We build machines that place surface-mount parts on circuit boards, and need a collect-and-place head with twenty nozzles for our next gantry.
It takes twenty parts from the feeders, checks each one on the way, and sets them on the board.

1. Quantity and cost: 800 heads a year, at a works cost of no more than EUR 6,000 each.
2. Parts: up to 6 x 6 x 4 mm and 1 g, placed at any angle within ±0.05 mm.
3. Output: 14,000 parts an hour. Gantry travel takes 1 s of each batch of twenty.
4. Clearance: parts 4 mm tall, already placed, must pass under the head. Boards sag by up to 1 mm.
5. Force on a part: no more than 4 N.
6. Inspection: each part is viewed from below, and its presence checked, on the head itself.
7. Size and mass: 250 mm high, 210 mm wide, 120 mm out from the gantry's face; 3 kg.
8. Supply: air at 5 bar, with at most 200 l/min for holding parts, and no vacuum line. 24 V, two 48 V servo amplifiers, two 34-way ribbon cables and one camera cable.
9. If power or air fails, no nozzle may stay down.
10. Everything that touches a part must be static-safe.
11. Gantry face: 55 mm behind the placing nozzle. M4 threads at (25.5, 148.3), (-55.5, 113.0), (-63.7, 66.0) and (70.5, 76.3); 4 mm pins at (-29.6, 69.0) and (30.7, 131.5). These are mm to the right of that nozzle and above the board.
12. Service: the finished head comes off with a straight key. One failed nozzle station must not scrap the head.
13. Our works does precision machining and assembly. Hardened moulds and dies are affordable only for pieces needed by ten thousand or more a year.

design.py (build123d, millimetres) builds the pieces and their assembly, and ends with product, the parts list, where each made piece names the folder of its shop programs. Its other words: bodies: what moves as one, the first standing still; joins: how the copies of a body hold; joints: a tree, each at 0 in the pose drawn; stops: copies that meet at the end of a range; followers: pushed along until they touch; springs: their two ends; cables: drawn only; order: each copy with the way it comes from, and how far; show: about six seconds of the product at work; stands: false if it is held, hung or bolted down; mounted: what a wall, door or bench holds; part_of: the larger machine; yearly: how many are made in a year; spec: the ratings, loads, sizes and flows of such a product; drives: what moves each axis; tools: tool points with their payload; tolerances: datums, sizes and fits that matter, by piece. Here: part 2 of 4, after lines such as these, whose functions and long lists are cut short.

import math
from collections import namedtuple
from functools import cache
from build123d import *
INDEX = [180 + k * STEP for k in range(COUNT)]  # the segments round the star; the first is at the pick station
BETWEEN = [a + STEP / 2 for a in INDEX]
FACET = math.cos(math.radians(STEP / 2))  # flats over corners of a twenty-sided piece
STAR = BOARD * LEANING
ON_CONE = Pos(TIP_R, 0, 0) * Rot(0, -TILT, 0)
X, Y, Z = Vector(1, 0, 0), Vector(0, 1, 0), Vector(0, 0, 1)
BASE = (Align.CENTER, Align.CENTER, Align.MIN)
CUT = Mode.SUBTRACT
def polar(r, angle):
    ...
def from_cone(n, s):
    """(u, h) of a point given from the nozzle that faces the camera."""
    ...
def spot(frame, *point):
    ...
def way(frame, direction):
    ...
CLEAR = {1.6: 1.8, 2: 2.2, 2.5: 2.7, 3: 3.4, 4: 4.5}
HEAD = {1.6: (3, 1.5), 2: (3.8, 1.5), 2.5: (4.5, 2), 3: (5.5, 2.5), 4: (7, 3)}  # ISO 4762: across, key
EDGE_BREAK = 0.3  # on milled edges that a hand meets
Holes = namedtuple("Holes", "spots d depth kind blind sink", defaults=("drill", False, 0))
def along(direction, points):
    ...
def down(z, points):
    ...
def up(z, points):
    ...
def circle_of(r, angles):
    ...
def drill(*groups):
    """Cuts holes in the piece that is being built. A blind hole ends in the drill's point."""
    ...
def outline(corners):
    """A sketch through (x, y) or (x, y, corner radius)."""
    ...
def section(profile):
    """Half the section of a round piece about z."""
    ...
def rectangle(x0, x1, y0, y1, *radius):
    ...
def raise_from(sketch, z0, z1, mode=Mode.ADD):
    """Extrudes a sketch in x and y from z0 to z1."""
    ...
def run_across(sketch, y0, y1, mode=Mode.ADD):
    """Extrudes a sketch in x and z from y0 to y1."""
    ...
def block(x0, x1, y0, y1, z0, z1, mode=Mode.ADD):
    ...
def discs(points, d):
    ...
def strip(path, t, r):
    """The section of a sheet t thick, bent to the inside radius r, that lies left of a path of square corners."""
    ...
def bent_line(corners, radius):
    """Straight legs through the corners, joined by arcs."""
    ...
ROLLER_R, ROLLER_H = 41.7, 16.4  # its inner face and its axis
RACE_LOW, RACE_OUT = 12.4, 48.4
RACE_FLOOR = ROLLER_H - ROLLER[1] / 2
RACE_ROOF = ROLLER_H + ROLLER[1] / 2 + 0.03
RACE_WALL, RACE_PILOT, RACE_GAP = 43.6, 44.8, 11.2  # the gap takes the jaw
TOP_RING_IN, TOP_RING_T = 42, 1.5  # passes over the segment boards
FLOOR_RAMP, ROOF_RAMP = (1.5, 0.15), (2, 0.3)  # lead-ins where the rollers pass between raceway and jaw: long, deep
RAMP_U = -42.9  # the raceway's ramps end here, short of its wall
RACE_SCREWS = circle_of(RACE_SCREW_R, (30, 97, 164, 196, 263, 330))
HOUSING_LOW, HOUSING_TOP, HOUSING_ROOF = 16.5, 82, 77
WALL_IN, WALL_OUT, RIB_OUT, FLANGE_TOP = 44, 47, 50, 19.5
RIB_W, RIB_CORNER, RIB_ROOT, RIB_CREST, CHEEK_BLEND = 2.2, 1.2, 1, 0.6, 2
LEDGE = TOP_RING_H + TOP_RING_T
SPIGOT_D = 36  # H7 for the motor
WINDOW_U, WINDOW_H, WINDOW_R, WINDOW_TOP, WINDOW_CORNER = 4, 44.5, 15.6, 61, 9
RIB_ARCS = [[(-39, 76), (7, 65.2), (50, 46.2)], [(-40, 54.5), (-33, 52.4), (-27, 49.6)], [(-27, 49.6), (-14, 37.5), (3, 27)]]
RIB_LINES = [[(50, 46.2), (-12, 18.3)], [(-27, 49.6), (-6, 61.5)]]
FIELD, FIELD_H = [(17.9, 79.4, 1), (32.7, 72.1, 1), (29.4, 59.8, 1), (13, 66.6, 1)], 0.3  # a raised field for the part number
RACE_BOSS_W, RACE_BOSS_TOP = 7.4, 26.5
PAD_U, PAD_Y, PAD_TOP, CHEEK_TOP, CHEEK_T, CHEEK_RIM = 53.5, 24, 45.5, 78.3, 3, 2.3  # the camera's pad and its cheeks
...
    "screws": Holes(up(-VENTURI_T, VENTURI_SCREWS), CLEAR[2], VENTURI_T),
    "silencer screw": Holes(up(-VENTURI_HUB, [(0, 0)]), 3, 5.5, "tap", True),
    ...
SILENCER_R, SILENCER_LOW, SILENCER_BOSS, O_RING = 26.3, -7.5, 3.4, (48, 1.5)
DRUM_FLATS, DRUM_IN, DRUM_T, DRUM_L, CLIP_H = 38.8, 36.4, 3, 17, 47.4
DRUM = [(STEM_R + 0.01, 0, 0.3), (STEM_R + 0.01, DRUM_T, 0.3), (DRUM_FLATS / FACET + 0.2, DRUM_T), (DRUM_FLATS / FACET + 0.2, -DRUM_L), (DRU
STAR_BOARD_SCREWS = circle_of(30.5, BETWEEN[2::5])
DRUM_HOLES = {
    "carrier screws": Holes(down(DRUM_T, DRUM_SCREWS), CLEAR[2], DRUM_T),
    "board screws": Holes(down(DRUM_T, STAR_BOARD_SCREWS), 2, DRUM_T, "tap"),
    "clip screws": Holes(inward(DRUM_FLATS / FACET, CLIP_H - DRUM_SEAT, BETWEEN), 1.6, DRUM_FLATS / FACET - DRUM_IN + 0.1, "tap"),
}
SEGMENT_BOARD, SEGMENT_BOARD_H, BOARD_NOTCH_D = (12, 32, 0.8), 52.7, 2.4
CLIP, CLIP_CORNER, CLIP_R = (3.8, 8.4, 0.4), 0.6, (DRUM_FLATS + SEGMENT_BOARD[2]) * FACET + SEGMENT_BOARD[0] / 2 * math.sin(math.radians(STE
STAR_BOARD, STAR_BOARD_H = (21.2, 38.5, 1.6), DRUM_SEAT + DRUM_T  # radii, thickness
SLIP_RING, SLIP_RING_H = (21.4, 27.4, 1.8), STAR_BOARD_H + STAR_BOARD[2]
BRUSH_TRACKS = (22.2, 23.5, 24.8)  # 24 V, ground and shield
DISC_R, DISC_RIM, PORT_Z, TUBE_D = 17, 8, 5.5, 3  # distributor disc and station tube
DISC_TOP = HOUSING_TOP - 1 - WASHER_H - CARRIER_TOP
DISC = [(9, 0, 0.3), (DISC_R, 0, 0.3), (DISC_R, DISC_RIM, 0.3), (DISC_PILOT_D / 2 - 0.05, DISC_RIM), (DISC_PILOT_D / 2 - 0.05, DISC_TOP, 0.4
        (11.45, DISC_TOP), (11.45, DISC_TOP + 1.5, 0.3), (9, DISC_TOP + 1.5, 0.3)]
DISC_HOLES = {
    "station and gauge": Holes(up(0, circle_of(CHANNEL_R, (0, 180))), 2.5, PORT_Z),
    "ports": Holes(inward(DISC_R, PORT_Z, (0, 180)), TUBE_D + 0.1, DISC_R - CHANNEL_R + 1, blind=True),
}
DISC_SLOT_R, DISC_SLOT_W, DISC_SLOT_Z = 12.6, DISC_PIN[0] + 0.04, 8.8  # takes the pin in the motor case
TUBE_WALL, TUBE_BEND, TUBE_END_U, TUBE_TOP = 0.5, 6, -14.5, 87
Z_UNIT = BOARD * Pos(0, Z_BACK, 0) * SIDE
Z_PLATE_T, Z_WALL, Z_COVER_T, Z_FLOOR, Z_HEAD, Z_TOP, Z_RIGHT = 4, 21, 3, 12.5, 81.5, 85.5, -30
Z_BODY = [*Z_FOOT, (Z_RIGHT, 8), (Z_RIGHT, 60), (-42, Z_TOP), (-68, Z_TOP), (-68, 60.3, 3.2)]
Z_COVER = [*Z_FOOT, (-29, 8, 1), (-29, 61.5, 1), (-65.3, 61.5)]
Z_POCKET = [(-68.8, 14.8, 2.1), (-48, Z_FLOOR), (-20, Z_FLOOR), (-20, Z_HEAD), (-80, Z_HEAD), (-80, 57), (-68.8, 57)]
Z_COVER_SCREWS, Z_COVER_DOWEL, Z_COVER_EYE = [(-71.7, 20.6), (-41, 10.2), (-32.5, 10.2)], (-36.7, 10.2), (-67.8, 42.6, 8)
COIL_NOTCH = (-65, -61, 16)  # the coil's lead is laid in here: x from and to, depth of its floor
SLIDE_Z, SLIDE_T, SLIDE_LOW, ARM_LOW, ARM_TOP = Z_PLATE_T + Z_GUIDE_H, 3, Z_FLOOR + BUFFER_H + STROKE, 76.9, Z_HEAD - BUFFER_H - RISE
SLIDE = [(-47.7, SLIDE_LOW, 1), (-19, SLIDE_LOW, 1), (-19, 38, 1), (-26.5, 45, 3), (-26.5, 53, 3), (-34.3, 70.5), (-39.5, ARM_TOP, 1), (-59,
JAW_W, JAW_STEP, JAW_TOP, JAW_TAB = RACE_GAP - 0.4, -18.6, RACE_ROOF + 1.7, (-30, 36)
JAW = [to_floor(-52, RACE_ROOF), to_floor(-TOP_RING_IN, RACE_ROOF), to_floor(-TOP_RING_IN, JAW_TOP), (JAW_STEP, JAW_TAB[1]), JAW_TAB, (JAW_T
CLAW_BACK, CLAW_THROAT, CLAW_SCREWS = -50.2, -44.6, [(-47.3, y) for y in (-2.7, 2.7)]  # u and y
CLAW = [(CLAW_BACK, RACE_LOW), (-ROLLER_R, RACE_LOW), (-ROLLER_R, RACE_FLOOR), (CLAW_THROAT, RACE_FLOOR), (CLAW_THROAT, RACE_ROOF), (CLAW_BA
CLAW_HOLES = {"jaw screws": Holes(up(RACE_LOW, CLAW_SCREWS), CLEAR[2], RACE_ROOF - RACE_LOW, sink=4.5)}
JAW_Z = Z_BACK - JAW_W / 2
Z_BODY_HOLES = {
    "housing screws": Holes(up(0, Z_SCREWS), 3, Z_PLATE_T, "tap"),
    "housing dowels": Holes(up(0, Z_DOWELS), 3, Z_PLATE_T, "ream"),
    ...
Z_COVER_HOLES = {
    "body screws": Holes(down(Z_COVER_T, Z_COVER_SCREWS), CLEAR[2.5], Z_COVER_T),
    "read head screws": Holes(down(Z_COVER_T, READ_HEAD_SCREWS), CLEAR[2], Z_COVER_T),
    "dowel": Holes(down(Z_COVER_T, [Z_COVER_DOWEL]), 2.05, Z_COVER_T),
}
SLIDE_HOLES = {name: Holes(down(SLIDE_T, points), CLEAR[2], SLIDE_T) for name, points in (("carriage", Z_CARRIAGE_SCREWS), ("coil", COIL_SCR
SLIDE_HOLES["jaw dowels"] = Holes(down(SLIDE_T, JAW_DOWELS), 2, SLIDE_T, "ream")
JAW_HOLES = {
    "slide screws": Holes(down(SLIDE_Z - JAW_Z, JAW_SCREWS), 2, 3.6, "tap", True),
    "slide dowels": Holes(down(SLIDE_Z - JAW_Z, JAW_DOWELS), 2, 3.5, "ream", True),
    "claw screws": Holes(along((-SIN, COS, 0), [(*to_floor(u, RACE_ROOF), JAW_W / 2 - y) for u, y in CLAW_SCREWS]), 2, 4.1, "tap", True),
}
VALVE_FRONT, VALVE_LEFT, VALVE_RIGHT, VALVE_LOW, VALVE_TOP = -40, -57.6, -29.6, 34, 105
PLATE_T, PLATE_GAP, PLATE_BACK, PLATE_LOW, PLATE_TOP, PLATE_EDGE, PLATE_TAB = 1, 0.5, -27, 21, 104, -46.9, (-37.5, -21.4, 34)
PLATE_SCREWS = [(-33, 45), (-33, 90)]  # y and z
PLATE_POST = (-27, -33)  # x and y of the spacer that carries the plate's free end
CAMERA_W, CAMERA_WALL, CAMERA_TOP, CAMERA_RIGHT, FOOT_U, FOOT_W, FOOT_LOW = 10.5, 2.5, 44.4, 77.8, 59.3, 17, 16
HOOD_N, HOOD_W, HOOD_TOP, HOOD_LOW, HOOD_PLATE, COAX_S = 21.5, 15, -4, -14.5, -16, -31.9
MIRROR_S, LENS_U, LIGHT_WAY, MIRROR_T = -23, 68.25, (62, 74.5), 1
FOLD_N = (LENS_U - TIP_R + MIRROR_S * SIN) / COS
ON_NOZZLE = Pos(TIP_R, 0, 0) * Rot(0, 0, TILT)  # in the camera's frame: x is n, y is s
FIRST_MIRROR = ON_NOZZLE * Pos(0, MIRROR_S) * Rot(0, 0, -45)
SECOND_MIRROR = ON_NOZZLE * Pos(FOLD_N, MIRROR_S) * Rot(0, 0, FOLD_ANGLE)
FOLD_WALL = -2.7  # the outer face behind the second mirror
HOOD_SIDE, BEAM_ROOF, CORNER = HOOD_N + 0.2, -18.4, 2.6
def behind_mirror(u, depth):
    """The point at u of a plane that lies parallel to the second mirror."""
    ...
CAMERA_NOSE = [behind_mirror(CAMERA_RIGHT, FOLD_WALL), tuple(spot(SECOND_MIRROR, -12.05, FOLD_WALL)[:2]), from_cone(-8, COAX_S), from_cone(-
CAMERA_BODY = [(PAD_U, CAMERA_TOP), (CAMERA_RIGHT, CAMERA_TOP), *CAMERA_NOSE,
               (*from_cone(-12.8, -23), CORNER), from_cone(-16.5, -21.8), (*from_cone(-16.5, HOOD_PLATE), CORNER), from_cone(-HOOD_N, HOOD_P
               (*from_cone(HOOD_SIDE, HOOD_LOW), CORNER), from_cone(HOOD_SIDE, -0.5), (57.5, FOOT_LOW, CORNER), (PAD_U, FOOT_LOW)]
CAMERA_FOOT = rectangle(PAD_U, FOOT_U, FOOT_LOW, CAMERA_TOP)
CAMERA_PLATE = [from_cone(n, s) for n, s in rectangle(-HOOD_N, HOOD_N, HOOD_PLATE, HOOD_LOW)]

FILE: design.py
LIGHT_PATH = [from_cone(-6, -12), (*spot(FIRST_MIRROR, -7.5, -MIRROR_T)[:2], CORNER), (*spot(FIRST_MIRROR, 6.8, -MIRROR_T)[:2], CORNER), (*spot(SECOND_MIRROR, -8.4, -MIRROR_T)[:2], CORNER),
              (*behind_mirror(LIGHT_WAY[1], -MIRROR_T), CORNER), (LIGHT_WAY[1], 38.5, CORNER), (LIGHT_WAY[0], 38.5, CORNER), (LIGHT_WAY[0], 4.6, CORNER), from_cone(23, -14.5), from_cone(21.5, BEAM_ROOF),
              from_cone(6, BEAM_ROOF), from_cone(6, -12)]
IMAGER_HOLE = 9
LENS_SCREWS, LENS_SLOT = [(71.8, 8.7), (71.8, 21.9)], 5.6  # 1.4 each way for focusing
FLANK_GROOVE, FLANK_SPOT = rectangle(FOOT_U, 62.5, 15, 39.6, 1.55), (68.9, 14.7, 6.5)  # beside the foot's screws; u, h, across
FLANK_SCALLOPS = [[(73, -8.6, 2.1), (56.4, -17.8, 2.6), (58.6, -23.2, 2.6), (69, -28.5, 2.1)], [(32, -26.3, 2.1), (41.8, -24.3, 2.6), (44.4, -28.3, 2.6), (43.2, -38, 2.1)]]
GROOVE_DEPTH, SPOT_DEPTH, SCALLOP_DEPTH = 1.5, 0.4, 1.2
HOOD_SCREWS = [(n, z) for n in (-18.5, 18.5) for z in (-12.6, 12.6)]
CAN_BASE_SCREWS = [(57, 0), (75, -6.5)]  # u and z
BACK_SCREWS = [(76.1, 41.4), (65, 41.4), from_cone(-10.5, -24), (76.1, 7)]
SHIELD_SCREWS = [(2, 0), (32, 0)]  # h and z
COAX_SCREWS = [(-6, 6), (9, -6)]  # n and z
NOZZLE_UP = Vector(way(ON_NOZZLE, Y))
CAMERA_HOLES = {
    "foot": Holes(along(-X, [(FOOT_U, h, -y) for y, h in CAMERA_SCREWS]), CLEAR[3], FOOT_U - PAD_U),
    "hood screws": Holes(along(NOZZLE_UP, [(*from_cone(n, HOOD_PLATE), z) for n, z in HOOD_SCREWS]), CLEAR[2], HOOD_LOW - HOOD_PLATE),
    "imager": Holes(along(-Y, [(LENS_U, CAMERA_TOP, 0)]), IMAGER_HOLE, 6),
    "base screws": Holes(along(-Y, [(u, CAMERA_TOP, z) for u, z in CAN_BASE_SCREWS]), 2, 3.7, "tap", True),
    "back screws": Holes(up(-CAMERA_W, BACK_SCREWS), 2, 4, "tap", True),
    "shield screws": Holes(along(-X, [(CAMERA_RIGHT, h, z) for h, z in SHIELD_SCREWS]), 2, CAMERA_RIGHT - LIGHT_WAY[1], "tap"),
    "coaxial light": Holes(along(NOZZLE_UP, [(*from_cone(0, COAX_S), 0)]), 7, 11.2),
    "light screws": Holes(along(NOZZLE_UP, [(*from_cone(n, COAX_S), z) for n, z in COAX_SCREWS[:1]]), 2, 3.2, "tap", True),
    "light screw": Holes(along(NOZZLE_UP, [(*from_cone(n, COAX_S), z) for n, z in COAX_SCREWS[1:]]), 2, 3.7, "tap"),
    "mirror screw": Holes(along(way(SECOND_MIRROR, Y), [spot(SECOND_MIRROR, -4.6, FOLD_WALL, 5)]), 2, 1.8, "tap"),
}
HOOD_H, HOOD_ROOM, HOOD_ROOM_H, HOOD_MOUTH = HOOD_TOP - HOOD_LOW, rectangle(-16, 16, -12.5, 12.5, 3.1), 7, 24
HOOD_CHAMFER = 1.7
HOOD_HOLES = {"screws": Holes(up(0, HOOD_SCREWS), 2, 5.3, "tap", True)}
RING_LIGHT, RING_LIGHT_HOLE = (31.6, 24.6, 1), 11
CAN_U, CAN_W, CAN_TOP, CAN_T, CAN_EAR, CAN_EAR_W, CAN_BASE_T, IMAGER_T, CHIP_T = (54.6, 87.4), 15, 76, 0.5, 21, 6, 2, 1.6, 1.2
# The achromat's crown faces the part. It is focused 1.5 under the tip, at a scale of 0.39; behind its stop, parts 0 to 4 thick blur by 0.07 at most.
LENS, LENS_CROWN, LENS_F, LENS_FOCI, FOCUS_S, STOP_D = (10, 4.9), 9.09, 20, (20.3, 16.6), -1.5, 2  # across and thick; from each face to its focus
CHIP_H = CAMERA_TOP + CAN_BASE_T - CHIP_T
BEYOND_FOCI = FOCUS_S - MIRROR_S + FOLD_N + CHIP_H - from_cone(FOLD_N, MIRROR_S)[1] - LENS[1] - sum(LENS_FOCI)
LENS_H = round(CHIP_H - (BEYOND_FOCI / 2 - math.sqrt(BEYOND_FOCI ** 2 / 4 - LENS_F ** 2)) - LENS_FOCI[1] - LENS[1], 1)
HOLDER_H, HOLDER_L, HOLDER_BACK, HOLDER_W, LENS_SEAT_D = 5.8, 21, 7, LIGHT_WAY[1] - LIGHT_WAY[0] - 0.1, 9
LENS_Z = LENS_H - HOLDER_H
LENS_SEAT_Z = LENS_Z + LENS_CROWN - math.sqrt(LENS_CROWN ** 2 - LENS_SEAT_D ** 2 / 4)
HOLDER_HOLES = {
    "lens seat": Holes(down(HOLDER_L, [(0, 0)]), LENS[0] + 0.1, HOLDER_L - LENS_SEAT_Z, "flat", True),
    "room for the crown": Holes(down(LENS_SEAT_Z, [(0, 0)]), LENS_SEAT_D, LENS_SEAT_Z - LENS_Z + 0.3, "flat", True),
    "light's way": Holes(up(0, [(0, 0)]), 5, LENS_Z - 1.1, "flat", True),
    "stop": Holes(up(LENS_Z - 1.1, [(0, 0)]), STOP_D, 0.8),
    "clamp screws": Holes(along(Y, [(u - LENS_U, CAMERA_WALL - CAMERA_W, h - HOLDER_H) for u, h in LENS_SCREWS]), 2.5, 3.7, "tap", True),
}
CAN_SCREWS = [(u, y) for u in (CAN_U[0] + 3.5, CAN_U[1] - 3.5) for y in (-18.4, 18.4)]
CAN_LOW = CAMERA_TOP + CAN_BASE_T + IMAGER_T
CAN_SLOT = (71, 5, 14, 3.5)  # u, y, long, wide
CAMERA_PLUG = (80.8, 86.8, 12, 37)  # u from and to, half its length, its lower end
CAN_BASE_HOLES = {
    "can screws": Holes(down(CAN_BASE_T, CAN_SCREWS), 2, CAN_BASE_T, "tap"),
    "body screws": Holes(down(CAN_BASE_T, [(u, -z) for u, z in CAN_BASE_SCREWS]), CLEAR[2], CAN_BASE_T, sink=4.5),
}
THIN_T = 0.8  # the camera's three covers
CAMERA_BACK = [(60.4, CAMERA_TOP - 0.4), (CAMERA_RIGHT, CAMERA_TOP - 0.4), *CAMERA_NOSE, from_cone(-13, BEAM_ROOF + 0.2), from_cone(21.2, BEAM_ROOF + 0.2),
               from_cone(22.4, -15), (60.4, 7)]
LIGHT_SHIELD = [(CAMERA_RIGHT, 37.2), (80.2, 37.2), (84.6, 36.4), (84.6, 8.4), (80.2, -3.6), (CAMERA_RIGHT, -3.6)]
SHIELD_BACK = -5
POST_L, POSTS = 6, [BACK_SCREWS[0], BACK_SCREWS[3]]
GUARD = [(60.4, 44, 1), (84, 44, 1), (88.5, 36), (88.5, 20), (81.3, 3), (76, 2, 1), (60.4, 2, 1)]
LIGHT_BOARD, LIGHT_BOARD_T = [(60.6, 44), (83.4, 44), (87, 35.6), (87, 20.4), (80.3, 4.4), (75.8, 2.6), (60.6, 2.6)], 1

# ---------------------------------------------------------------- board bracket (x across the head, y up from the housing, z away from the motor)
BRACKET = STAR * Plane((BRACKET_U, 0, HOUSING_TOP), x_dir=Y, z_dir=X).location
BRACKET_T, BRACKET_W, BRACKET_L, BRACKET_LIP, LIP_LOW, FOOT_HALF, FOOT_L = 1.5, 32, 98.5, 8.8, 5.5, 16, 12.5
TIE_HOLES = [94.8 - 5.57 * k for k in range(16)]
TIE_Z, STANDOFF_L, STANDOFF_D = 5, 8, 4.2
KEY_HOLE, KEY_HOLE_D = 11, 4.4  # this one of the holes lets a key through, under the board, to a gantry screw
TIE_SPOTS = [(y, TIE_Z) for k, y in enumerate(TIE_HOLES) if k != KEY_HOLE]
KEY_SPOT = (BRACKET_KEY_AT[1] - HOUSING_TOP, BRACKET_KEY_AT[0] - BRACKET_U)
STANDOFFS = [(x, y) for x in (-25, 25) for y in (38.5, 84.2)]
BRACKET_HOLES = {
    "ties": Holes([hole for side in (-1, 1) for hole in along(-side * X, [(side * BRACKET_W, *p) for p in TIE_SPOTS])], 4, BRACKET_T),
    "gantry key": Holes([hole for side in (-1, 1) for hole in along(-side * X, [(side * BRACKET_W, *KEY_SPOT)])], KEY_HOLE_D, BRACKET_T),
    "standoffs": Holes(down(BRACKET_T, STANDOFFS), STANDOFF_D, BRACKET_T),
    "band": Holes(down(BRACKET_T, [(0, BAND_H + BAND_W / 2 - HOUSING_TOP)]), 3, BRACKET_T),
    "foot": Holes(along(-Y, [(s * BRACKET_SCREW_Y, BRACKET_T, BRACKET_SCREW_U - BRACKET_U) for s in (-1, 1)]), CLEAR[3], BRACKET_T),
}
INTERFACE, INTERFACE_T = (-29, 29, 9, 98), 1.6
ON_INTERFACE = BRACKET * Pos(0, 0, STANDOFF_L + INTERFACE_T)
PIN_PITCH, PIN_W = 2.54, 0.7
RIBBON_HEADERS, RIBBON_PINS = [(0, 92.8), (0, 75.7)], 17
Socket = namedtuple("Socket", "x y pins key angle", defaults=(0,))  # pins in each of two rows; key: from one coding rib to the other, which differs on each
# A crimp plug's size tells its supply: ten ways for the 48 V motors, six for 24 V, eight and four for 5 V.
SOCKETS = {  # One for each cable
    "Motor": Socket(-16, 64, 5, 10.6), "Encoder": Socket(-17.3, 54, 4, 6.6), "Sensor": Socket(-18.5, 45, 3, 5.6), "Ribbon": Socket(-21, 19, 5, 8.6, -90),
    "Z coil": Socket(16, 64, 5, 9.6), "Z encoder": Socket(14.7, 54, 4, 7.6), "Star": Socket(4.2, 45, 3, 2.6), "Vacuum": Socket(14, 45, 2, 3.6), "Return": Socket(23, 45, 3, 4.6)}
TEST_HEADER, TEST_PINS = (-8, 28.5), 5
HEADER_H, RIBBON_PIN_TOP, PIN_TOP, PLUG_LOW, PLUG_TOP, TEST_H, TEST_PIN_TOP = 6, 10.5, 13, 9, 18, 1.5, 6
LATCH_Y, LATCH_T, LATCH_BARB, RIB_T, PLUG_BACK = 2.8, 0.8, 0.4, 0.6, 3.4  # a plug that is turned round meets the latch's wall with its back
TIES = [(4, 6, 9), (8, 9, 4.4), (12, 15, 1.4)]  # through these two holes, round a bundle this thick


# ================================================================ made pieces: frame
def window():
    """The housing's window: round below, with two rounded corners above."""
    with BuildSketch() as sketch:
        with Locations((WINDOW_U, WINDOW_H)):
            Circle(WINDOW_R)
        add(outline([(WINDOW_U - WINDOW_R, WINDOW_H), (WINDOW_U + WINDOW_R, WINDOW_H), (WINDOW_U + WINDOW_R, WINDOW_TOP, WINDOW_CORNER), (WINDOW_U - WINDOW_R, WINDOW_TOP, WINDOW_CORNER - 2)]))
    return sketch.sketch


def ribs():
    """The ribs that run from the window's rim to the valve, the camera and the flange; every corner between them is round."""
    with BuildSketch() as net:
        add(window())
        offset(amount=RIB_W + 0.2)
        for arc in RIB_ARCS:
            SlotArc(Edge.make_three_point_arc(*arc), RIB_W)
        for a, b in RIB_LINES:
            SlotArc(Edge.make_line(a, b), RIB_W)
    with BuildSketch() as sketch:
        add(Face(net.face().outer_wire().offset_2d(RIB_CORNER).offset_2d(-RIB_CORNER)))
        for bay in net.face().inner_wires():
            if Face(bay).area > 20:
                add(Face(bay.offset_2d(-RIB_CORNER).offset_2d(RIB_CORNER)), mode=CUT)
    return sketch.sketch


def to_the_pad(r):
    """The plan of what leaves the circle r on a tangent, for the corner of the camera's pad."""
    u, y = PAD_CORNER
    return outline([(0, 0), polar(r, math.degrees(math.atan2(y, u) - math.acos(r / math.hypot(u, y)))), PAD_CORNER, (PAD_U, 0)])


def ribbed_front():
    """The front wall and cheek with their ribs, blended at root and crest."""
    network, crest = ribs(), discs([(0, 0)], 2 * (RIB_OUT - 0.1)) + to_the_pad(RIB_OUT - 0.1)
    with BuildSketch() as root:
        Circle(WALL_OUT)
        add(outline(rectangle(30, PAD_U + 5, -PAD_Y, PAD_Y)))
        fillet([v for v in root.vertices() if abs(abs(v.Y) - PAD_Y) < 0.01 and v.X < WALL_OUT], CHEEK_BLEND)
    with BuildPart() as front:
        raise_from(crest, 10, HOUSING_TOP)
        run_across(network, -60, -15, Mode.INTERSECT)
        raise_from(root.sketch, 10, HOUSING_TOP)
        for plan, radius in ((root.sketch, RIB_ROOT), (crest, RIB_CREST)):
            on_both = lambda p: plan.wire().distance_to((p.X, p.Y, 0)) < 0.01 and min(wire.distance_to((p.X, p.Z, 0)) for wire in network.wires()) < 0.01
            fillet([edge for edge in front.edges() if all((edge @ t).Y < -16 and on_both(edge @ t) for t in (0.2, 0.5, 0.8))], radius)
        block(-RIB_OUT, PAD_U - 0.5, -60, CHEEK_T - PAD_Y - 0.5, HOUSING_LOW + 1.5, CHEEK_TOP - 0.1, Mode.INTERSECT)
    return front.part


@cache
def housing_casting(stock=0):
    """The housing before its holes, with stock on the faces that are machined."""
    low, top = HOUSING_LOW - stock, HOUSING_TOP + stock
    with BuildPart() as field:
        raise_from(discs([(0, 0)], 2 * (WALL_OUT + FIELD_H)), low, top)
        run_across(outline(FIELD), -60, 0, Mode.INTERSECT)
    with BuildPart() as housing:
        revolve(section([(0, low), (RIB_OUT, low), (RIB_OUT, FLANGE_TOP - 0.5, 0.6), (WALL_OUT, FLANGE_TOP + 1), (WALL_OUT, top, 0.8 + stock), (0, top)]), Axis.Z)
        # camera pad, with a cheek at each side of the camera's can
        block(30, PAD_U + stock, -PAD_Y, PAD_Y, low, PAD_TOP)
        for y in (-PAD_Y, PAD_Y - CHEEK_T):
            run_across(outline([(30, PAD_TOP), (PAD_U + stock, PAD_TOP), (PAD_U + stock, CHEEK_TOP), (30, CHEEK_TOP + 2)]), y, y + CHEEK_T)
        rim = [(20, low), (PAD_U + stock, low), (PAD_U + stock, CHEEK_TOP), (30, CHEEK_TOP + 2), (30, CHEEK_TOP - 0.4), (PAD_U - RIB_W, CHEEK_TOP - RIB_W, 0.8), (PAD_U - RIB_W, FLANGE_TOP), (20, FLANGE_TOP)]
        run_across(outline(rim), -PAD_Y - CHEEK_RIM, -PAD_Y)
        run_across(outline(PAD_BOSS), -PAD_Y - CHEEK_RIM + 0.6, -PAD_Y)
        raise_from(to_the_pad(RIB_OUT - 0.3), low, FLANGE_TOP)
        raise_from(outline([GUSSET_ROOT, PAD_CORNER, (PAD_U, -PAD_Y), (GUSSET_ROOT[0], -PAD_Y)]), CHEEK_TOP - RIB_W, CHEEK_TOP)
        add(ribbed_front())
        add(field.part)
        for u, y in RACE_SCREWS:  # bosses over the raceway's screws
            side = math.copysign(1, y)
            if abs(y) > 20:
                reach = math.sqrt((RIB_OUT - 0.6) ** 2 - u * u)
                run_across(outline(rectangle(u - RACE_BOSS_W / 2, u + RACE_BOSS_W / 2, HOUSING_LOW + 0.5, RACE_BOSS_TOP, 1)), *sorted((side * 15, side * min(reach, abs(y) + 2.6))))
            else:
                block(u - 2.6, 0, y - 2.5, y + 2.5, HOUSING_LOW + 1, 24.5)
        # pads and lugs for sensor, valve, Z unit and rear frame
        run_across(outline(leaning(SENSOR_PAD)), SENSOR_PAD_Y, -20)
        run_across(outline(leaning(SENSOR_LUG)), SENSOR_LUG_Y, LUG_BACK)
        run_across(outline(leaning(LOWER_LUG)), LUG_FRONT, LUG_BACK)
        run_across(outline(UPPER_LUG), LUG_FRONT, LUG_BACK)
        run_across(outline(leaning(WING)), WING_FACE, WING_BACK)
        run_across(discs(FRAME_SCREWS, 9) + discs(FRAME_DOWELS, 7), 30, FRAME_Y + stock)
        # hollows
        bore = [(0, low), (RACE_PILOT - stock, low), (RACE_PILOT - stock, LEDGE - stock), (WALL_IN, LEDGE - stock), (WALL_IN, HOUSING_ROOF, 1.5),
                (SPIGOT_D / 2 - stock, HOUSING_ROOF), (SPIGOT_D / 2 - stock, top), (0, top)]
        revolve(section(bore), Axis.Z, mode=CUT)
        run_across(window(), -60, -30, CUT)
        block(-60, -30, -Z_SLOT_Y, Z_SLOT_Y, low, Z_SLOT_TOP, CUT)
        extrude(Plane.YZ.offset(WALL_OUT + 0.5) * outline(PAD_POCKET), 10, mode=CUT)
        (u, h), across = PAD_KEY_AT, PAD_KEY_W
        run_across(outline([(u - across / 2, h - across / 2, 2.4), (60, h - across / 2), (60, h + across / 2), (u - across / 2, h + across / 2, 2.4)]), -40, 40, CUT)
    return housing.part


def make_housing():
    with BuildPart() as housing:
        add(housing_casting())
        run_across(outline(leaning(VALVE_SEAT)), -40, VALVE_BACK, CUT)
        run_across(outline(leaning(WING_SEAT)), WING_FACE - 0.1, Z_BACK, CUT)
        drill(*HOUSING_HOLES.values())
    return housing.part


def frame_bosses():
    with BuildSketch() as lugs:  # round outside, flat toward the window
        for u, h in FRAME_LUGS:
            out = math.copysign(LUG_R, u - FRAME_WINDOW[0][0])
            add(outline([(u - out, h - LUG_R), (u + out, h - LUG_R, LUG_R - 0.01), (u + out, h + LUG_R, LUG_R - 0.01), (u - out, h + LUG_R)]))
        with Locations(*GANTRY_SCREWS):
            Circle(5.6)
    return lugs.sketch


def frame_rim():
    """The rim, open along the camera's side, and a strut down from the gantry boss."""
    with BuildSketch() as rim:
        add(outline(FRAME))
        add(offset(outline(FRAME), -FRAME_RIM_W, mode=Mode.PRIVATE), mode=CUT)
        add(outline(FRAME_RIM_GAP), mode=CUT)
        SlotArc(Edge.make_three_point_arc(*FRAME_STRUT), FRAME_STRUT_W)
        add(discs(GANTRY_SCREWS, HEAD[4][0] + 1.5), mode=CUT)
    return rim.sketch


@cache
def frame_casting(stock=0):
    with BuildPart() as frame:
        raise_from(outline(FRAME), -FRAME_T - stock, 0)
        raise_from(frame_rim(), 0, FRAME_RIM)
        for pad in FRAME_PADS:
            raise_from(outline(pad), 0, FRAME_PAD + stock)
        raise_from(discs(FRAME_SCREWS, 10) + discs(FRAME_DOWELS, 8), 0, FRAME_PAD + stock)
        raise_from(frame_bosses(), 0, FRAME_BOSS)
        for opening in (FRAME_WINDOW, FRAME_OPENING):
            raise_from(outline(opening), -10, 10, CUT)
    return frame.part


def make_rear_frame():
    with BuildPart() as frame:
        add(frame_casting())
        chamfer(frame.faces().sort_by(Axis.Z)[0].edges(), EDGE_BREAK)
        drill(*FRAME_HOLES.values())
    return frame.part


RACEWAY = [(ROLLER_R, RACE_LOW, 0.3), (RACE_OUT, RACE_LOW, 0.5), (RACE_OUT, HOUSING_LOW, 0.3), (RACE_PILOT - 0.02, HOUSING_LOW), (RACE_PILOT - 0.02, RACE_ROOF - 0.2, 0.3),
           (RACE_WALL, RACE_ROOF - 0.2), (RACE_WALL, RACE_FLOOR), (ROLLER_R, RACE_FLOOR)]
RACE_SLOT = rectangle(-RACE_OUT - 1, 2 - ROLLER_R, -RACE_GAP / 2, RACE_GAP / 2)
RACEWAY_HOLES = {"screws": Holes(up(RACE_LOW, RACE_SCREWS), CLEAR[2], HOUSING_LOW - RACE_LOW)}


def ramps(u, end, h, long, deep):
    """Two wedges inward from u, on a track at h: deep at y = +-end, and running out long nearer the middle."""
    wedges = [outline([(side * (end - long), h), (side * end, h - deep), (side * end, h)]) for side in (-1, 1)]
    return [Solid.extrude((Plane.YZ.offset(u) * wedge).face(), 4 * X) for wedge in wedges]


def raceway_ramps():
    long, deep = FLOOR_RAMP
    return ramps(RAMP_U, RACE_GAP / 2, RACE_FLOOR, -long, deep)


def make_raceway():
    with BuildPart() as raceway:
        revolve(section(RACEWAY), Axis.Z)
        raise_from(outline(RACE_SLOT), RACE_LOW, RACE_ROOF, CUT)
        add(raceway_ramps(), mode=CUT)
        drill(*RACEWAY_HOLES.values())
    return raceway.part


def top_ring_outline():
    with BuildSketch() as sketch:
        Circle(RACE_PILOT - 0.1)
        Circle(TOP_RING_IN, mode=CUT)
        add(outline(RACE_SLOT), mode=CUT)
    return sketch.sketch


def make_top_ring():
    with BuildPart() as ring:
        raise_from(top_ring_outline(), 0, TOP_RING_T)
    return ring.part


# ================================================================ made pieces: star motor
def case_flange():
    with BuildSketch() as flange:
        Circle(CASE_FLANGE_R)
        with Locations(*MOTOR_SCREWS):
            Circle(EAR_D / 2)
        fillet([v for v in flange.vertices() if abs(math.hypot(v.X, v.Y) - CASE_FLANGE_R) < 0.01 and abs(v.Y) > 1], 3.2)
    return flange.sketch


def make_motor_case():
    with BuildPart() as case:
        revolve(section(CASE), Axis.Z)
        raise_from(case_flange(), -10, CASE_L, Mode.INTERSECT)
        drill(*CASE_HOLES.values())
    return case.part


def notches(r):
    """Six notches that open outward from the radius r, for the end shield's screws."""
    with BuildSketch() as sketch:
        with PolarLocations(r + 3, len(SHIELD_ANGLES)):
            SlotCenterToCenter(6, NOTCH_W)
    return sketch.sketch


def make_end_shield():
    with BuildPart() as shield:
        revolve(section(SHIELD), Axis.Z)
        raise_from(notches(SHIELD_SCREW_R), NOTCH_Z, SHIELD_TOP, CUT)
        drill(*SHIELD_HOLES.values())
    return shield.part

def make_rear_cover():
    with BuildPart() as cover:
        revolve(section(COVER), Axis.Z)
        raise_from(notches(COVER_IN - 2), 0, COVER_NOTCH, CUT)
        drill(*COVER_HOLES.values())
    return cover.part


def make_neck():
    with BuildPart() as neck:
        revolve(section(NECK), Axis.Z)
        drill(*NECK_HOLES.values())
    return neck.part


def key_outline():
    with BuildSketch() as sketch:
        SlotOverall(KEY[1], KEY[0], rotation=90)
    return sketch.sketch


def make_motor_shaft():
    with BuildPart() as shaft:
        revolve(section(SHAFT), Axis.Z)
        extrude(Pos(KEY_SEAT, 0, KEY_Z) * (Plane.YZ * key_outline()), KEY[0], mode=CUT)
    return shaft.part


def make_encoder_hub():
    with BuildPart() as hub:
        revolve(section(HUB), Axis.Z)
        drill(*HUB_HOLES.values())
    return hub.part


def band_outline():
    with BuildSketch() as sketch:
        Circle(BAND_R)
        add(outline(rectangle(BAND_EAR_U, BRACKET_U, -BAND_EAR_Y, BAND_EAR_Y, 0.5)))
        fillet([v for v in sketch.vertices() if abs(math.hypot(v.X, v.Y) - BAND_R) < 0.01], 3.2)
    return sketch.sketch


def make_motor_band():
    with BuildPart() as band:
        raise_from(band_outline(), 0, BAND_W)
        Cylinder(MOTOR_R + 0.01, BAND_W, align=BASE, mode=CUT)
        block(BAND_EAR_U, 0, -BAND_SLIT / 2, BAND_SLIT / 2, 0, BAND_W, CUT)
        drill(*BAND_HOLES.values())
    return band.part


# ================================================================ made pieces: star
def facets(flats):
    """A twenty-sided outline with a flat toward each segment."""
    return outline(circle_of(flats / FACET, BETWEEN))


def make_star_carrier():
    low, high, wide = GUIDE_GROOVE
    groove = Solid.make_box(2, wide, high - low, Plane((SEAT_N, -wide / 2, low)))
    with BuildPart() as carrier:
        revolve(section(CARRIER), Axis.Z)
        with Locations(*[Rot(0, 0, a) * ON_CONE for a in INDEX]):
            add(groove, mode=CUT)
        block(0, KEYWAY_R, -KEY[0] / 2, KEY[0] / 2, CARRIER_TOP + NUT_Z, CARRIER_TOP, CUT)
        drill(*CARRIER_HOLES.values())
    return carrier.part


def make_venturi_block():
    with BuildPart() as venturi:
        revolve(section(VENTURI), Axis.Z)
        drill(*VENTURI_HOLES.values())
    return venturi.part


def gasket_outline():
    with BuildSketch() as sketch:
        Circle(GASKET_R)
        Circle(NUT_ROOM_R, mode=CUT)
        add(discs(CHANNELS, 1.6), mode=CUT)
        add(discs(VENTURI_SCREWS, CLEAR[2]), mode=CUT)
    return sketch.sketch


def make_venturi_gasket():
    with BuildPart() as gasket:
        raise_from(gasket_outline(), 0, GASKET_T)
    return gasket.part


def make_board_drum():
    with BuildPart() as drum:
        revolve(section(DRUM), Axis.Z)
        raise_from(facets(DRUM_FLATS), -DRUM_L, DRUM_T, Mode.INTERSECT)
        drill(*DRUM_HOLES.values())
    return drum.part


def make_distributor_disc():
    with BuildSketch() as slot:
        with PolarLocations(DISC_SLOT_R + 3, 1, DISC_PIN_ANGLE):
            SlotCenterToCenter(6, DISC_SLOT_W)
    with BuildPart() as disc:
        revolve(section(DISC), Axis.Z)
        raise_from(slot.sketch, DISC_SLOT_Z, DISC_TOP + 1, CUT)
        drill(*DISC_HOLES.values())
    return disc.part


TUBE_PATH = [(TUBE_END_U, 0, 0), (TUBE_AT[0], 0, 0), (*TUBE_AT, 0), (*TUBE_AT, TUBE_TOP - CARRIER_TOP - PORT_Z)]


def make_station_tube():
    with BuildPart() as tube:
        with BuildSketch(Plane(TUBE_PATH[0], z_dir=-X)):
            Circle(TUBE_D / 2)
            Circle(TUBE_D / 2 - TUBE_WALL, mode=CUT)
        sweep(path=bent_line(TUBE_PATH, TUBE_BEND))
    return tube.part


def make_star_board():
    with BuildPart() as board:
        revolve(section(rectangle(*STAR_BOARD[:2], 0, STAR_BOARD[2])), Axis.Z)
        drill(Holes(up(0, STAR_BOARD_SCREWS), CLEAR[2], STAR_BOARD[2]))
    return board.part


# ================================================================ made pieces: segment
BODY_BORE = [(0, BODY_LOW), (LIP_D / 2, BODY_LOW), (LIP_D / 2, LIP_TOP), (UNDERCUT_D / 2, LIP_TOP), (UNDERCUT_D / 2, LIP_TOP + UNDERCUT_W), (BARREL_BORE / 2, LIP_TOP + UNDERCUT_W),
             (BARREL_BORE / 2, BODY_TOP - LEAD_IN), (BARREL_BORE / 2 + LEAD_IN, BODY_TOP), (0, BODY_TOP)]
RAIL_GROOVE = (STOP_N, SPINE_N, -(RAIL[0] + GUIDE_PLAY) / 2, (RAIL[0] + GUIDE_PLAY) / 2, BODY_LOW, SPINE_TOP)


def segment_blank():
    """Barrel, spine with its stop, horn and roller boss."""
    inner, outer, low, high = HORN
    with BuildPart() as blank:
        raise_from(discs([(0, 0)], BODY_D), BODY_LOW, BODY_TOP)
        spine = [(SPINE_BACK, BODY_LOW), (0, BODY_LOW), (0, low), (outer, low), (outer, high, 0.4), (inner, high, 0.4), (inner, BODY_TOP), (SPINE_FRONT, BODY_TOP), (SPINE_FRONT, SPINE_TOP),
                 (STOP_N, SPINE_TOP), (STOP_N, STOP_S), (SPINE_BACK, STOP_S)]
        run_across(outline(spine), -SPINE_W / 2, SPINE_W / 2)
        with Locations(ROLLER_AXIS * Pos(0, 0, BOSS_R - 6.5)):
            Cylinder(BOSS_D / 2, 6.5, align=BASE)
    return blank.part


def make_segment_body():
    with BuildPart() as body:
        add(segment_blank())
        revolve(section(BODY_BORE), Axis.Z, mode=CUT)
        block(*RAIL_GROOVE, CUT)
        drill(*BODY_HOLES.values())
    return body.part


def make_spindle():
    with BuildPart() as spindle:
        revolve(section(SPINDLE), Axis.Z)
        drill(*SPINDLE_HOLES.values())
    return spindle.part


def pin_slot():
    """In y and s."""
    travel = GIVE + 0.1
    with BuildSketch() as sketch:
        with Locations((0, DRIVE_PIN_S + (DRIVE_PIN[0] - PIN_SLOT_W - travel) / 2)):
            SlotCenterToCenter(travel, PIN_SLOT_W, rotation=90)
    return sketch.sketch


def make_plunger():
    with BuildPart() as plunger:
        revolve(section(PLUNGER), Axis.Z)
        extrude(Plane.YZ * pin_slot(), STEM_D, mode=CUT)
    return plunger.part


def make_plunger_spring():
    with BuildPart() as spring:
        revolve(section(rectangle(SPRING_D / 2 - SPRING_WIRE, SPRING_D / 2, 0, SPRING_L)), Axis.Z)
    return spring.part


def make_collar():
    with BuildPart() as collar:
        revolve(section(COLLAR), Axis.Z)
        raise_from(discs([(PEG_R, 0)], PEG_D + 0.05), NOZZLE_L, NOZZLE_L + PEG_L + 0.2, CUT)
    return collar.part


def make_segment_cap():
    with BuildPart() as cap:
        revolve(section(CAP), Axis.Z)
        raise_from(outline(CAP_SLOT), CAP_LOW, CAP_SLOT_TOP, CUT)
    return cap.part


NOZZLE_FLANK = [(0.8, 0), (1.2, 2), (1.45, TIP_L), (2.9, 4), (NOZZLE_R, NOZZLE_L - 0.8)]  # r and s, up from the tip
NOZZLE_CURVE = 3.4


def make_nozzle():
    room, seat = RING_ROOM[0] / 2, TIP_SHANK / 2 + 0.02
    with BuildPart() as nozzle:
        with BuildSketch(Plane.XZ):
            with BuildLine():
                Polyline(*NOZZLE_FLANK[3:], (NOZZLE_R - 0.02, NOZZLE_L), (room + 0.25, NOZZLE_L), (room, NOZZLE_L - 0.25), (room, RING_ROOM[1]),
                         (SLIP_R + 0.15, RING_ROOM[1]), (SLIP_R, RING_ROOM[1] - 0.15), (SLIP_R, SOCKET_S), (seat, SOCKET_S), (seat, TIP_L), NOZZLE_FLANK[2])
                RadiusArc(*NOZZLE_FLANK[2:4], NOZZLE_CURVE)
            make_face()
        revolve(axis=Axis.Z)
        with Locations((PEG_R, 0, NOZZLE_L)):
            add(make_round((0, 0), (PEG_D / 2, 0), (PEG_D / 2, PEG_L, 0.2), (0, PEG_L)))
    return nozzle.part


def make_board_clip():
    with BuildPart() as clip:
        raise_from(outline(rectangle(-CLIP[0] / 2, CLIP[0] / 2, -CLIP[1] / 2, CLIP[1] / 2, CLIP_CORNER)), 0, CLIP[2])
        drill(Holes(up(0, [(0, 0)]), CLEAR[1.6], CLIP[2]))
    return clip.part


def segment_board_outline():
    w, h = SEGMENT_BOARD[0] / 2, SEGMENT_BOARD[1] / 2
    with BuildSketch() as sketch:
        Rectangle(2 * w, 2 * h)
        add(discs([(x, CLIP_H - SEGMENT_BOARD_H) for x in (-w - 0.15, w + 0.15)], BOARD_NOTCH_D), mode=CUT)
    return sketch.sketch


def make_segment_board():
    with BuildPart() as board:
        raise_from(segment_board_outline(), 0, SEGMENT_BOARD[2])
    return board.part


# ================================================================ made pieces: Z unit
def make_z_body():
    with BuildPart() as body:
        raise_from(outline(Z_BODY), 0, Z_WALL)
        raise_from(outline(Z_POCKET), Z_PLATE_T, Z_WALL, CUT)
        block(*COIL_NOTCH[:2], Z_HEAD, Z_TOP, COIL_NOTCH[2], Z_WALL, CUT)
        drill(*Z_BODY_HOLES.values())
    return body.part


def z_cover_outline():
    return outline(Z_COVER) - discs([Z_COVER_EYE[:2]], Z_COVER_EYE[2])


def make_z_cover():
    with BuildPart() as cover:
        raise_from(z_cover_outline(), 0, Z_COVER_T)
        drill(*Z_COVER_HOLES.values())
    return cover.part


def make_z_slide():
    with BuildPart() as slide:
        raise_from(outline(SLIDE), 0, SLIDE_T)
        drill(*SLIDE_HOLES.values())
    return slide.part


JAW_REBATE = rectangle(JAW_TAB[0] - 4, JAW_STEP, 20, 42)
IN_JAW = (Z_UNIT * Pos(0, 0, JAW_Z)).inverse() * STAR  # the star's frame, from the jaw


def jaw_ramps():
    long, deep = ROOF_RAMP
    return [IN_JAW * wedge for wedge in ramps(CLAW_THROAT, JAW_W / 2, RACE_ROOF, long, -deep)]


def claw_ramps():
    return ramps(CLAW_THROAT, JAW_W / 2, RACE_FLOOR, *FLOOR_RAMP)


def make_z_jaw():
    with BuildPart() as jaw:
        raise_from(outline(JAW), 0, JAW_W)
        raise_from(outline(JAW_REBATE), SLIDE_Z - JAW_Z, JAW_W, CUT)
        add(jaw_ramps(), mode=CUT)
        drill(*JAW_HOLES.values())
    return jaw.part


def make_jaw_claw():
    """Fills the raceway's gap, and lifts the segment whose roller stands on it."""
    with BuildPart() as claw:
        run_across(outline(CLAW), -JAW_W / 2, JAW_W / 2)
        add(claw_ramps(), mode=CUT)
        drill(*CLAW_HOLES.values())
    return claw.part


# ================================================================ made pieces: valve plate, bracket and its board
PLATE_WEB, PLATE_FRONT = VALVE_LEFT - PLATE_T, VALVE_FRONT - PLATE_GAP - PLATE_T
PLATE_FLANGE_LOW = 27.3
PLATE_HOLES = {"valve screws": Holes(along(X, [(PLATE_WEB, y, z) for y, z in PLATE_SCREWS]), CLEAR[2.5], PLATE_T), "spacer screw": Holes(up(PLATE_LOW, [PLATE_POST]), CLEAR[2.5], PLATE_T)}


def make_valve_side_plate():
    zone = 2 * PLATE_T  # a bend's outer radius
    with BuildPart() as plate:
        raise_from(strip([(PLATE_WEB, PLATE_BACK), (PLATE_WEB, PLATE_FRONT), (PLATE_EDGE, PLATE_FRONT)], PLATE_T, PLATE_T), PLATE_FLANGE_LOW, PLATE_TOP)
        run_across(strip([(PLATE_WEB, PLATE_FLANGE_LOW), (PLATE_WEB, PLATE_LOW), (PLATE_TAB[1], PLATE_LOW)], PLATE_T, PLATE_T), PLATE_FRONT + zone + 1, PLATE_BACK)
        tab = strip([(PLATE_FRONT, PLATE_TAB[2]), (PLATE_FRONT, PLATE_LOW), (PLATE_BACK, PLATE_LOW)], PLATE_T, PLATE_T)
        extrude(Plane.YZ.offset(PLATE_TAB[0]) * tab, PLATE_TAB[1] - PLATE_TAB[0], dir=X)
        drill(*PLATE_HOLES.values())
    return plate.part


BRACKET_WAIST = BRACKET_W - 2 * BRACKET_T - 1


def make_board_bracket():
    channel = strip([(-BRACKET_W, BRACKET_LIP), (-BRACKET_W, 0), (BRACKET_W, 0), (BRACKET_W, BRACKET_LIP)], BRACKET_T, BRACKET_T)
    foot = strip([(0, FOOT_L), (0, 0), (LIP_LOW, 0)], BRACKET_T, BRACKET_T)
    with BuildPart() as bracket:
        run_across(channel, LIP_LOW, BRACKET_L)
        block(-BRACKET_WAIST, BRACKET_WAIST, 3, LIP_LOW, 0, BRACKET_T)
        extrude(Plane.YZ * foot, FOOT_HALF, both=True)
        drill(*BRACKET_HOLES.values())
    return bracket.part


def make_interface_board():
    with BuildPart() as board:
        raise_from(outline(rectangle(*INTERFACE)), 0, INTERFACE_T)
        drill(Holes(up(0, STANDOFFS), CLEAR[2.5], INTERFACE_T))
    return board.part


# ================================================================ made pieces: camera
def lens_slots():
    with BuildSketch() as sketch:
        with Locations(*LENS_SCREWS):
            SlotOverall(LENS_SLOT, CLEAR[2.5], rotation=90)
    return sketch.sketch


def flank_recesses():
    return [(outline(FLANK_GROOVE), GROOVE_DEPTH), (discs([FLANK_SPOT[:2]], FLANK_SPOT[2]), SPOT_DEPTH), *[(outline(corners), SCALLOP_DEPTH) for corners in FLANK_SCALLOPS]]


def make_camera_body():
    with BuildPart() as body:
        raise_from(outline(CAMERA_BODY), -CAMERA_W, CAMERA_W)
        raise_from(outline(CAMERA_FOOT), -FOOT_W, FOOT_W)
        raise_from(outline(CAMERA_PLATE), -HOOD_W, HOOD_W)
        raise_from(outline(LIGHT_PATH), -FOOT_W, CAMERA_W - CAMERA_WALL, CUT)
        raise_from(lens_slots(), 0, CAMERA_W, CUT)
        for recess, depth in flank_recesses():
            raise_from(recess, CAMERA_W - depth, CAMERA_W, CUT)
        drill(*CAMERA_HOLES.values())
    return body.part


def make_lighting_hood():
    with BuildPart() as hood:
        raise_from(outline(rectangle(-HOOD_N, HOOD_N, -HOOD_W, HOOD_W)), 0, HOOD_H)
        raise_from(outline(HOOD_ROOM), 0, HOOD_ROOM_H, CUT)
        Cylinder(HOOD_MOUTH / 2, HOOD_H, align=BASE, mode=CUT)
        chamfer(hood.edges().filter_by(Axis.Y).group_by(Axis.X)[-1].sort_by(Axis.Z)[0], HOOD_CHAMFER)  # clears the camera body's inside corner
        drill(*HOOD_HOLES.values())
    return hood.part


def ring_light_outline():
    with BuildSketch() as sketch:
        RectangleRounded(*RING_LIGHT[:2], 3.1)
        Circle(RING_LIGHT_HOLE / 2, mode=CUT)
    return sketch.sketch


def make_ring_light_board():
    with BuildPart() as board:
        raise_from(ring_light_outline(), 0, RING_LIGHT[2])
    return board.part


def make_lens_holder():
    with BuildPart() as holder:
        block(-HOLDER_W / 2, HOLDER_W / 2, CAMERA_WALL - CAMERA_W, HOLDER_BACK, 0, HOLDER_L)
        drill(*HOLDER_HOLES.values())
    return holder.part


def can_plan(notch):
    """The plan of the can's base and of the imager: four ears, and with notch a way for the plug."""
    left, right = CAN_U
    side = [(left, CAN_EAR, 0.8), (left + CAN_EAR_W + 1, CAN_EAR, 0.8), (left + CAN_EAR_W + 1, CAN_W + 0.5, 0.8), (right - CAN_EAR_W - 1, CAN_W + 0.5, 0.8), (right - CAN_EAR_W - 1, CAN_EAR, 0.8), (right, CAN_EAR, 0.8)]
    side += [(right, CAMERA_PLUG[2] + 0.3), (CAMERA_PLUG[0] - 0.3, CAMERA_PLUG[2] + 0.3)] if notch else []
    return outline(side + [(u, -y, *r) for u, y, *r in side[::-1]])


def can_base_outline():
    return can_plan(True) - discs([(LENS_U, 0)], IMAGER_HOLE)


def make_can_base():
    with BuildPart() as base:
        raise_from(can_base_outline(), 0, CAN_BASE_T)
        drill(*CAN_BASE_HOLES.values())
    return base.part


CAN_H, CAN_ZONE = CAN_TOP - CAN_LOW, 2 * CAN_T + 0.2  # the walls stop short of each other's bends


def can_slot():
    with BuildSketch() as sketch:
        with Locations(CAN_SLOT[:2]):
            SlotOverall(*CAN_SLOT[2:])
    return sketch.sketch

def make_camera_can():
    left, right = CAN_U
    arch = [(CAN_W, 2 * CAN_T), (CAN_W, CAN_H), (-CAN_W, CAN_H), (-CAN_W, 2 * CAN_T)]
    ear = [(CAN_EAR, CAN_T), (CAN_W, CAN_T), *arch[1:3], (-CAN_W, CAN_T), (-CAN_EAR, CAN_T)]
    with BuildPart() as can:
        extrude(Plane.YZ.offset(left + CAN_ZONE) * strip(arch, CAN_T, CAN_T), right - left - 2 * CAN_ZONE, dir=X)
        for u in (left + CAN_ZONE, right - CAN_EAR_W):
            extrude(Plane.YZ.offset(u) * strip(ear, CAN_T, CAN_T), CAN_EAR_W - CAN_ZONE, dir=X)
        run_across(strip([(right, 0.3), (right, CAN_H), (left, CAN_H), (left, 0.3)], CAN_T, CAN_T), CAN_ZONE - CAN_W, CAN_W - CAN_ZONE)
        raise_from(can_slot(), CAN_H - 1, CAN_H, CUT)
        drill(Holes(up(0, CAN_SCREWS), CLEAR[2], CAN_T))
    return can.part


def make_camera_back():
    with BuildPart() as back:
        raise_from(outline(CAMERA_BACK) - discs(BACK_SCREWS, CLEAR[2]), 0, THIN_T)
    return back.part


def make_board_guard():
    with BuildPart() as guard:
        raise_from(outline(GUARD) - discs(POSTS, CLEAR[2]), 0, THIN_T)
    return guard.part


def make_lighting_board():
    with BuildPart() as board:
        raise_from(outline(LIGHT_BOARD) - discs(POSTS, CLEAR[2]), 0, LIGHT_BOARD_T)
    return board.part


def make_light_shield():
    """Lies on the camera body's outer face and turns outward at the front, to hide the lighting board."""
    angle = strip([(CAMERA_RIGHT + 10, CAMERA_W), (CAMERA_RIGHT, CAMERA_W), (CAMERA_RIGHT, SHIELD_BACK)], THIN_T, THIN_T)
    with BuildPart() as shield:
        run_across(angle, -10, 40)
        raise_from(outline(LIGHT_SHIELD), -10, 20, Mode.INTERSECT)
        drill(Holes(along(X, [(CAMERA_RIGHT, h, z) for h, z in SHIELD_SCREWS]), CLEAR[2], THIN_T))
    return shield.part


# ================================================================ bought pieces
@cache
def make_round(*profile):
    """A plain round piece: washer, ring, pin, disc."""
    with BuildPart() as piece:
        revolve(section(list(profile)), Axis.Z)
    return piece.part


def make_ring(bore, across, high):
    return make_round(*rectangle(bore / 2, across / 2, 0, high))


def make_dowel(d, length):
    return make_round((0, 0), (d / 2, 0, d / 10), (d / 2, length, d / 10), (0, length))


def ball_row(r, wide):
    """Where a bearing's two rings meet."""
    return [(r, 0), *[(r, 0.3 * wide), (r + 0.6, 0.3 * wide), (r + 0.6, 0.7 * wide), (r, 0.7 * wide)] * (wide > 5), (r, wide)]


def make_inner_ring(bore, across, wide):
    r, edge = (bore + 0.32 * (across - bore)) / 2, min(0.3, bore / 20)
    return make_round((bore / 2, 0, edge), *ball_row(r, wide), (bore / 2, wide, edge))


def make_outer_ring(bore, across, wide):
    r, edge = (bore + 0.32 * (across - bore)) / 2 + 0.04, min(0.3, bore / 20)
    return make_round((across / 2, wide, edge), (across / 2, 0, edge), *ball_row(r, wide))


def hexagon(flats):
    with BuildSketch() as sketch:
        RegularPolygon(flats / 2, 6, major_radius=False)
    return sketch.sketch


@cache
def make_screw(standard, d, length):
    head, key = HEAD[d]
    shank = [(0, -length), (d / 2, -length, 0.12 * d)]
    shapes = {
        "ISO4762": ([(d / 2, 0), (head / 2, 0), (head / 2, d, 0.1 * d)], d),
        "ISO7045": ([(d / 2, 0), (d, 0), (d, 0.36 * d), (0.6 * d, 0.8 * d)], 0.8 * d),
        "ISO10642": ([(d / 2, -0.62 * d), (1.12 * d, 0)], 0),
        "ISO4026": ([(d / 2, 0)], 0),
    }
    crown, top = shapes[standard]
    with BuildPart() as screw:
        revolve(section([*shank, *crown, (0, top)]), Axis.Z)
        raise_from(hexagon(key if standard == "ISO4762" else 0.55 * d), top - 0.5 * d, top, CUT)
    return screw.part


def make_flange_nut(d, flats, high, flange):
    with BuildPart() as nut:
        raise_from(hexagon(flats), 0, high)
        Cylinder(flange / 2, high / 4, align=BASE)
        Hole(d / 2)
    return nut.part


def make_wave_washer(bore, across, t):
    """Drawn 0.1 into each of the faces that it presses."""
    turns = [math.radians(10 * k) for k in range(36)]
    wave = (WASHER_H + 0.2 - t) / 2
    rim = lambda r: Edge.make_spline([(r * math.cos(a), r * math.sin(a), wave - 0.1 + wave * math.cos(3 * a)) for a in turns], periodic=True)
    with BuildPart() as washer:
        extrude(Face.make_surface_from_curves(rim(bore / 2), rim(across / 2)), t, dir=Z)
    return washer.part


@cache
def make_o_ring(bore, cord):
    with BuildPart() as ring:
        Torus((bore + cord) / 2, cord / 2)
    return ring.part


def make_key():
    with BuildPart() as key:
        extrude(Plane.YZ * key_outline(), KEY[0])
    return key.part


def make_stator_stack():
    with BuildPart() as stack:
        revolve(section(rectangle(STATOR[1] / 2, STATOR[0] / 2, 0, STATOR[2])), Axis.Z)
        with PolarLocations(STATOR[1] / 2, SLOTS):
            Box(2.4, 1.2, STATOR[2], align=BASE, mode=CUT)  # slot mouths between the teeth
    return stack.part


def make_end_winding():
    with BuildPart() as winding:
        revolve(section([(15.2, 0), (20.3, 0), (20.3, 4, 1.2), (15.2, 4, 1.2)]), Axis.Z)
        with Locations((0, 0, 1)):
            with PolarLocations(18, SLOTS):
                Box(8, 0.8, 3, align=BASE, mode=CUT)  # between the twelve coils
    return winding.part


def make_magnet_rotor():
    with BuildPart() as rotor:
        revolve(section(rectangle(ROTOR_BORE / 2, STATOR[1] / 2 - 0.5, 0, STATOR[2] + 2)), Axis.Z)
        with PolarLocations(STATOR[1] / 2 - 0.5, POLES):
            Box(4.4, 0.5, STATOR[2] + 2, align=BASE, mode=CUT)  # between the magnets
    return rotor.part


READER_T, READER_TOP = 3, CARRIER_TOP + HUB_Z + HUB_L - SHIELD_H - SHIELD_TOP  # foot; the code disc's underside
READER_HOLES = Holes(down(READER_T, READER_SCREWS), CLEAR[2], READER_T)


def make_encoder_reader():
    with BuildPart() as reader:
        raise_from(Rot(0, 0, READER_ANGLE) * outline(circle_of(22.5, (-30, -10, 10, 30)) + circle_of(13, (34, 0, -34))), 0, READER_T)
        extrude(Rot(0, 0, READER_ANGLE) * (Plane.XZ * outline([(13, READER_T), (21.5, READER_T), (21.5, READER_TOP + 4.5), (13, READER_TOP + 4.5), (13, READER_TOP + 1.8),
                                                               (17.8, READER_TOP + 1.8), (17.8, READER_TOP - 0.5), (13, READER_TOP - 0.5)])), 4, both=True)
        drill(READER_HOLES)
    return reader.part


AXIS_FITTING, VALVE_FITTING = (11.4, 11, 2.6, 4, 8.2), (8.2, 5.6, 0.6, 6, 10)  # body across and high, its neck, tube, collar across


def make_fitting(across, high, neck, tube, collar):
    return make_round((1.5, -5), (3, -5, 0.6), (3, 0), (across / 2, 0), (across / 2, high, 0.3), (3.7, high), (3.7, high + neck), (tube / 2 + 0.5, high + neck), (tube / 2 + 0.5, 2),
                      (tube / 2 + 0.8, 2), (tube / 2 + 0.8, 1), (1.5, 1))


def make_fitting_collar(across, high, neck, tube, collar):
    top = high + neck + 1.8
    return make_round((tube / 2, 1), (tube / 2 + 0.8, 1), (tube / 2 + 0.8, 2), (tube / 2 + 0.5, 2), (tube / 2 + 0.5, top - 1.5),
                      (collar / 2, top - 1.5), (collar / 2, top, 0.5), (tube / 2, top, 0.3))


def make_silencer():
    boss, floor, rim, r = VENTURI_H - VENTURI_HUB, SILENCER_LOW + 5, CARRIER_LOW - 0.1, sum(O_RING) / 2
    groove = CARRIER_LOW - 0.8 * O_RING[1]
    with BuildPart() as silencer:
        revolve(Plane.XZ * outline([(6, floor), (6, boss), (1.7, boss), (1.7, boss - SILENCER_BOSS), (3.7, boss - SILENCER_BOSS), (3.7, SILENCER_LOW),
                                    (SILENCER_R, SILENCER_LOW, 6), (SILENCER_R, rim), (r + 1, rim), (r + 1, groove),
                                    (r - 1, groove), (r - 1, rim), (r - 1.8, rim), (r - 1.8, floor, 2)]), Axis.Z)
    return silencer.part


BRUSH_SCREW = Holes(down(0, [(BRUSH_R, 0)]), 2.5, 7, "tap")


def make_brush_block():
    """Hangs from the housing's roof: x is the radius."""
    ring_top = SLIP_RING_H + SLIP_RING[2] - HOUSING_ROOF
    with BuildPart() as brush:
        raise_from(outline([(20.5, 4), (41, 4), (41, -4), (26, -11), (20.5, -11)]), -2.5, 0)
        block(20.5, 41, -4, 4, -7, -2.5)
        for r in BRUSH_TRACKS:
            block(r - 0.4, r + 0.4, -3, 3, ring_top + 0.02, -7)
        block(SLIP_RING[1] - 1.6, SLIP_RING[1], -4, 4, ring_top + 0.4, -7)  # the fixed half of the data coupler
        raise_from(discs([polar(BRUSH_PEG_R, -20)], 2), 0, 3)
        drill(BRUSH_SCREW)
    return brush.part


def make_vacuum_sensor():
    with BuildPart() as sensor:
        extrude(Plane.YZ.offset(DISC_R - 2) * discs([(0, 0)], TUBE_D), 2.2)
        block(DISC_R + 0.2, DISC_R + 4.2, -4, 4, -3, 2.5)
    return sensor.part


def rail_section(wide, high, play=0):
    """A ball rail: its seat on y = 0, a track in each flank."""
    w, waist = wide / 2 + play, 0.41 * wide + play
    half = [(w, -play), (w, 0.45 * high), (waist, 0.58 * high), (waist, 0.68 * high), (w, 0.8 * high), (w, high + play)]
    return outline(half + [(-x, y) for x, y in half[::-1]])
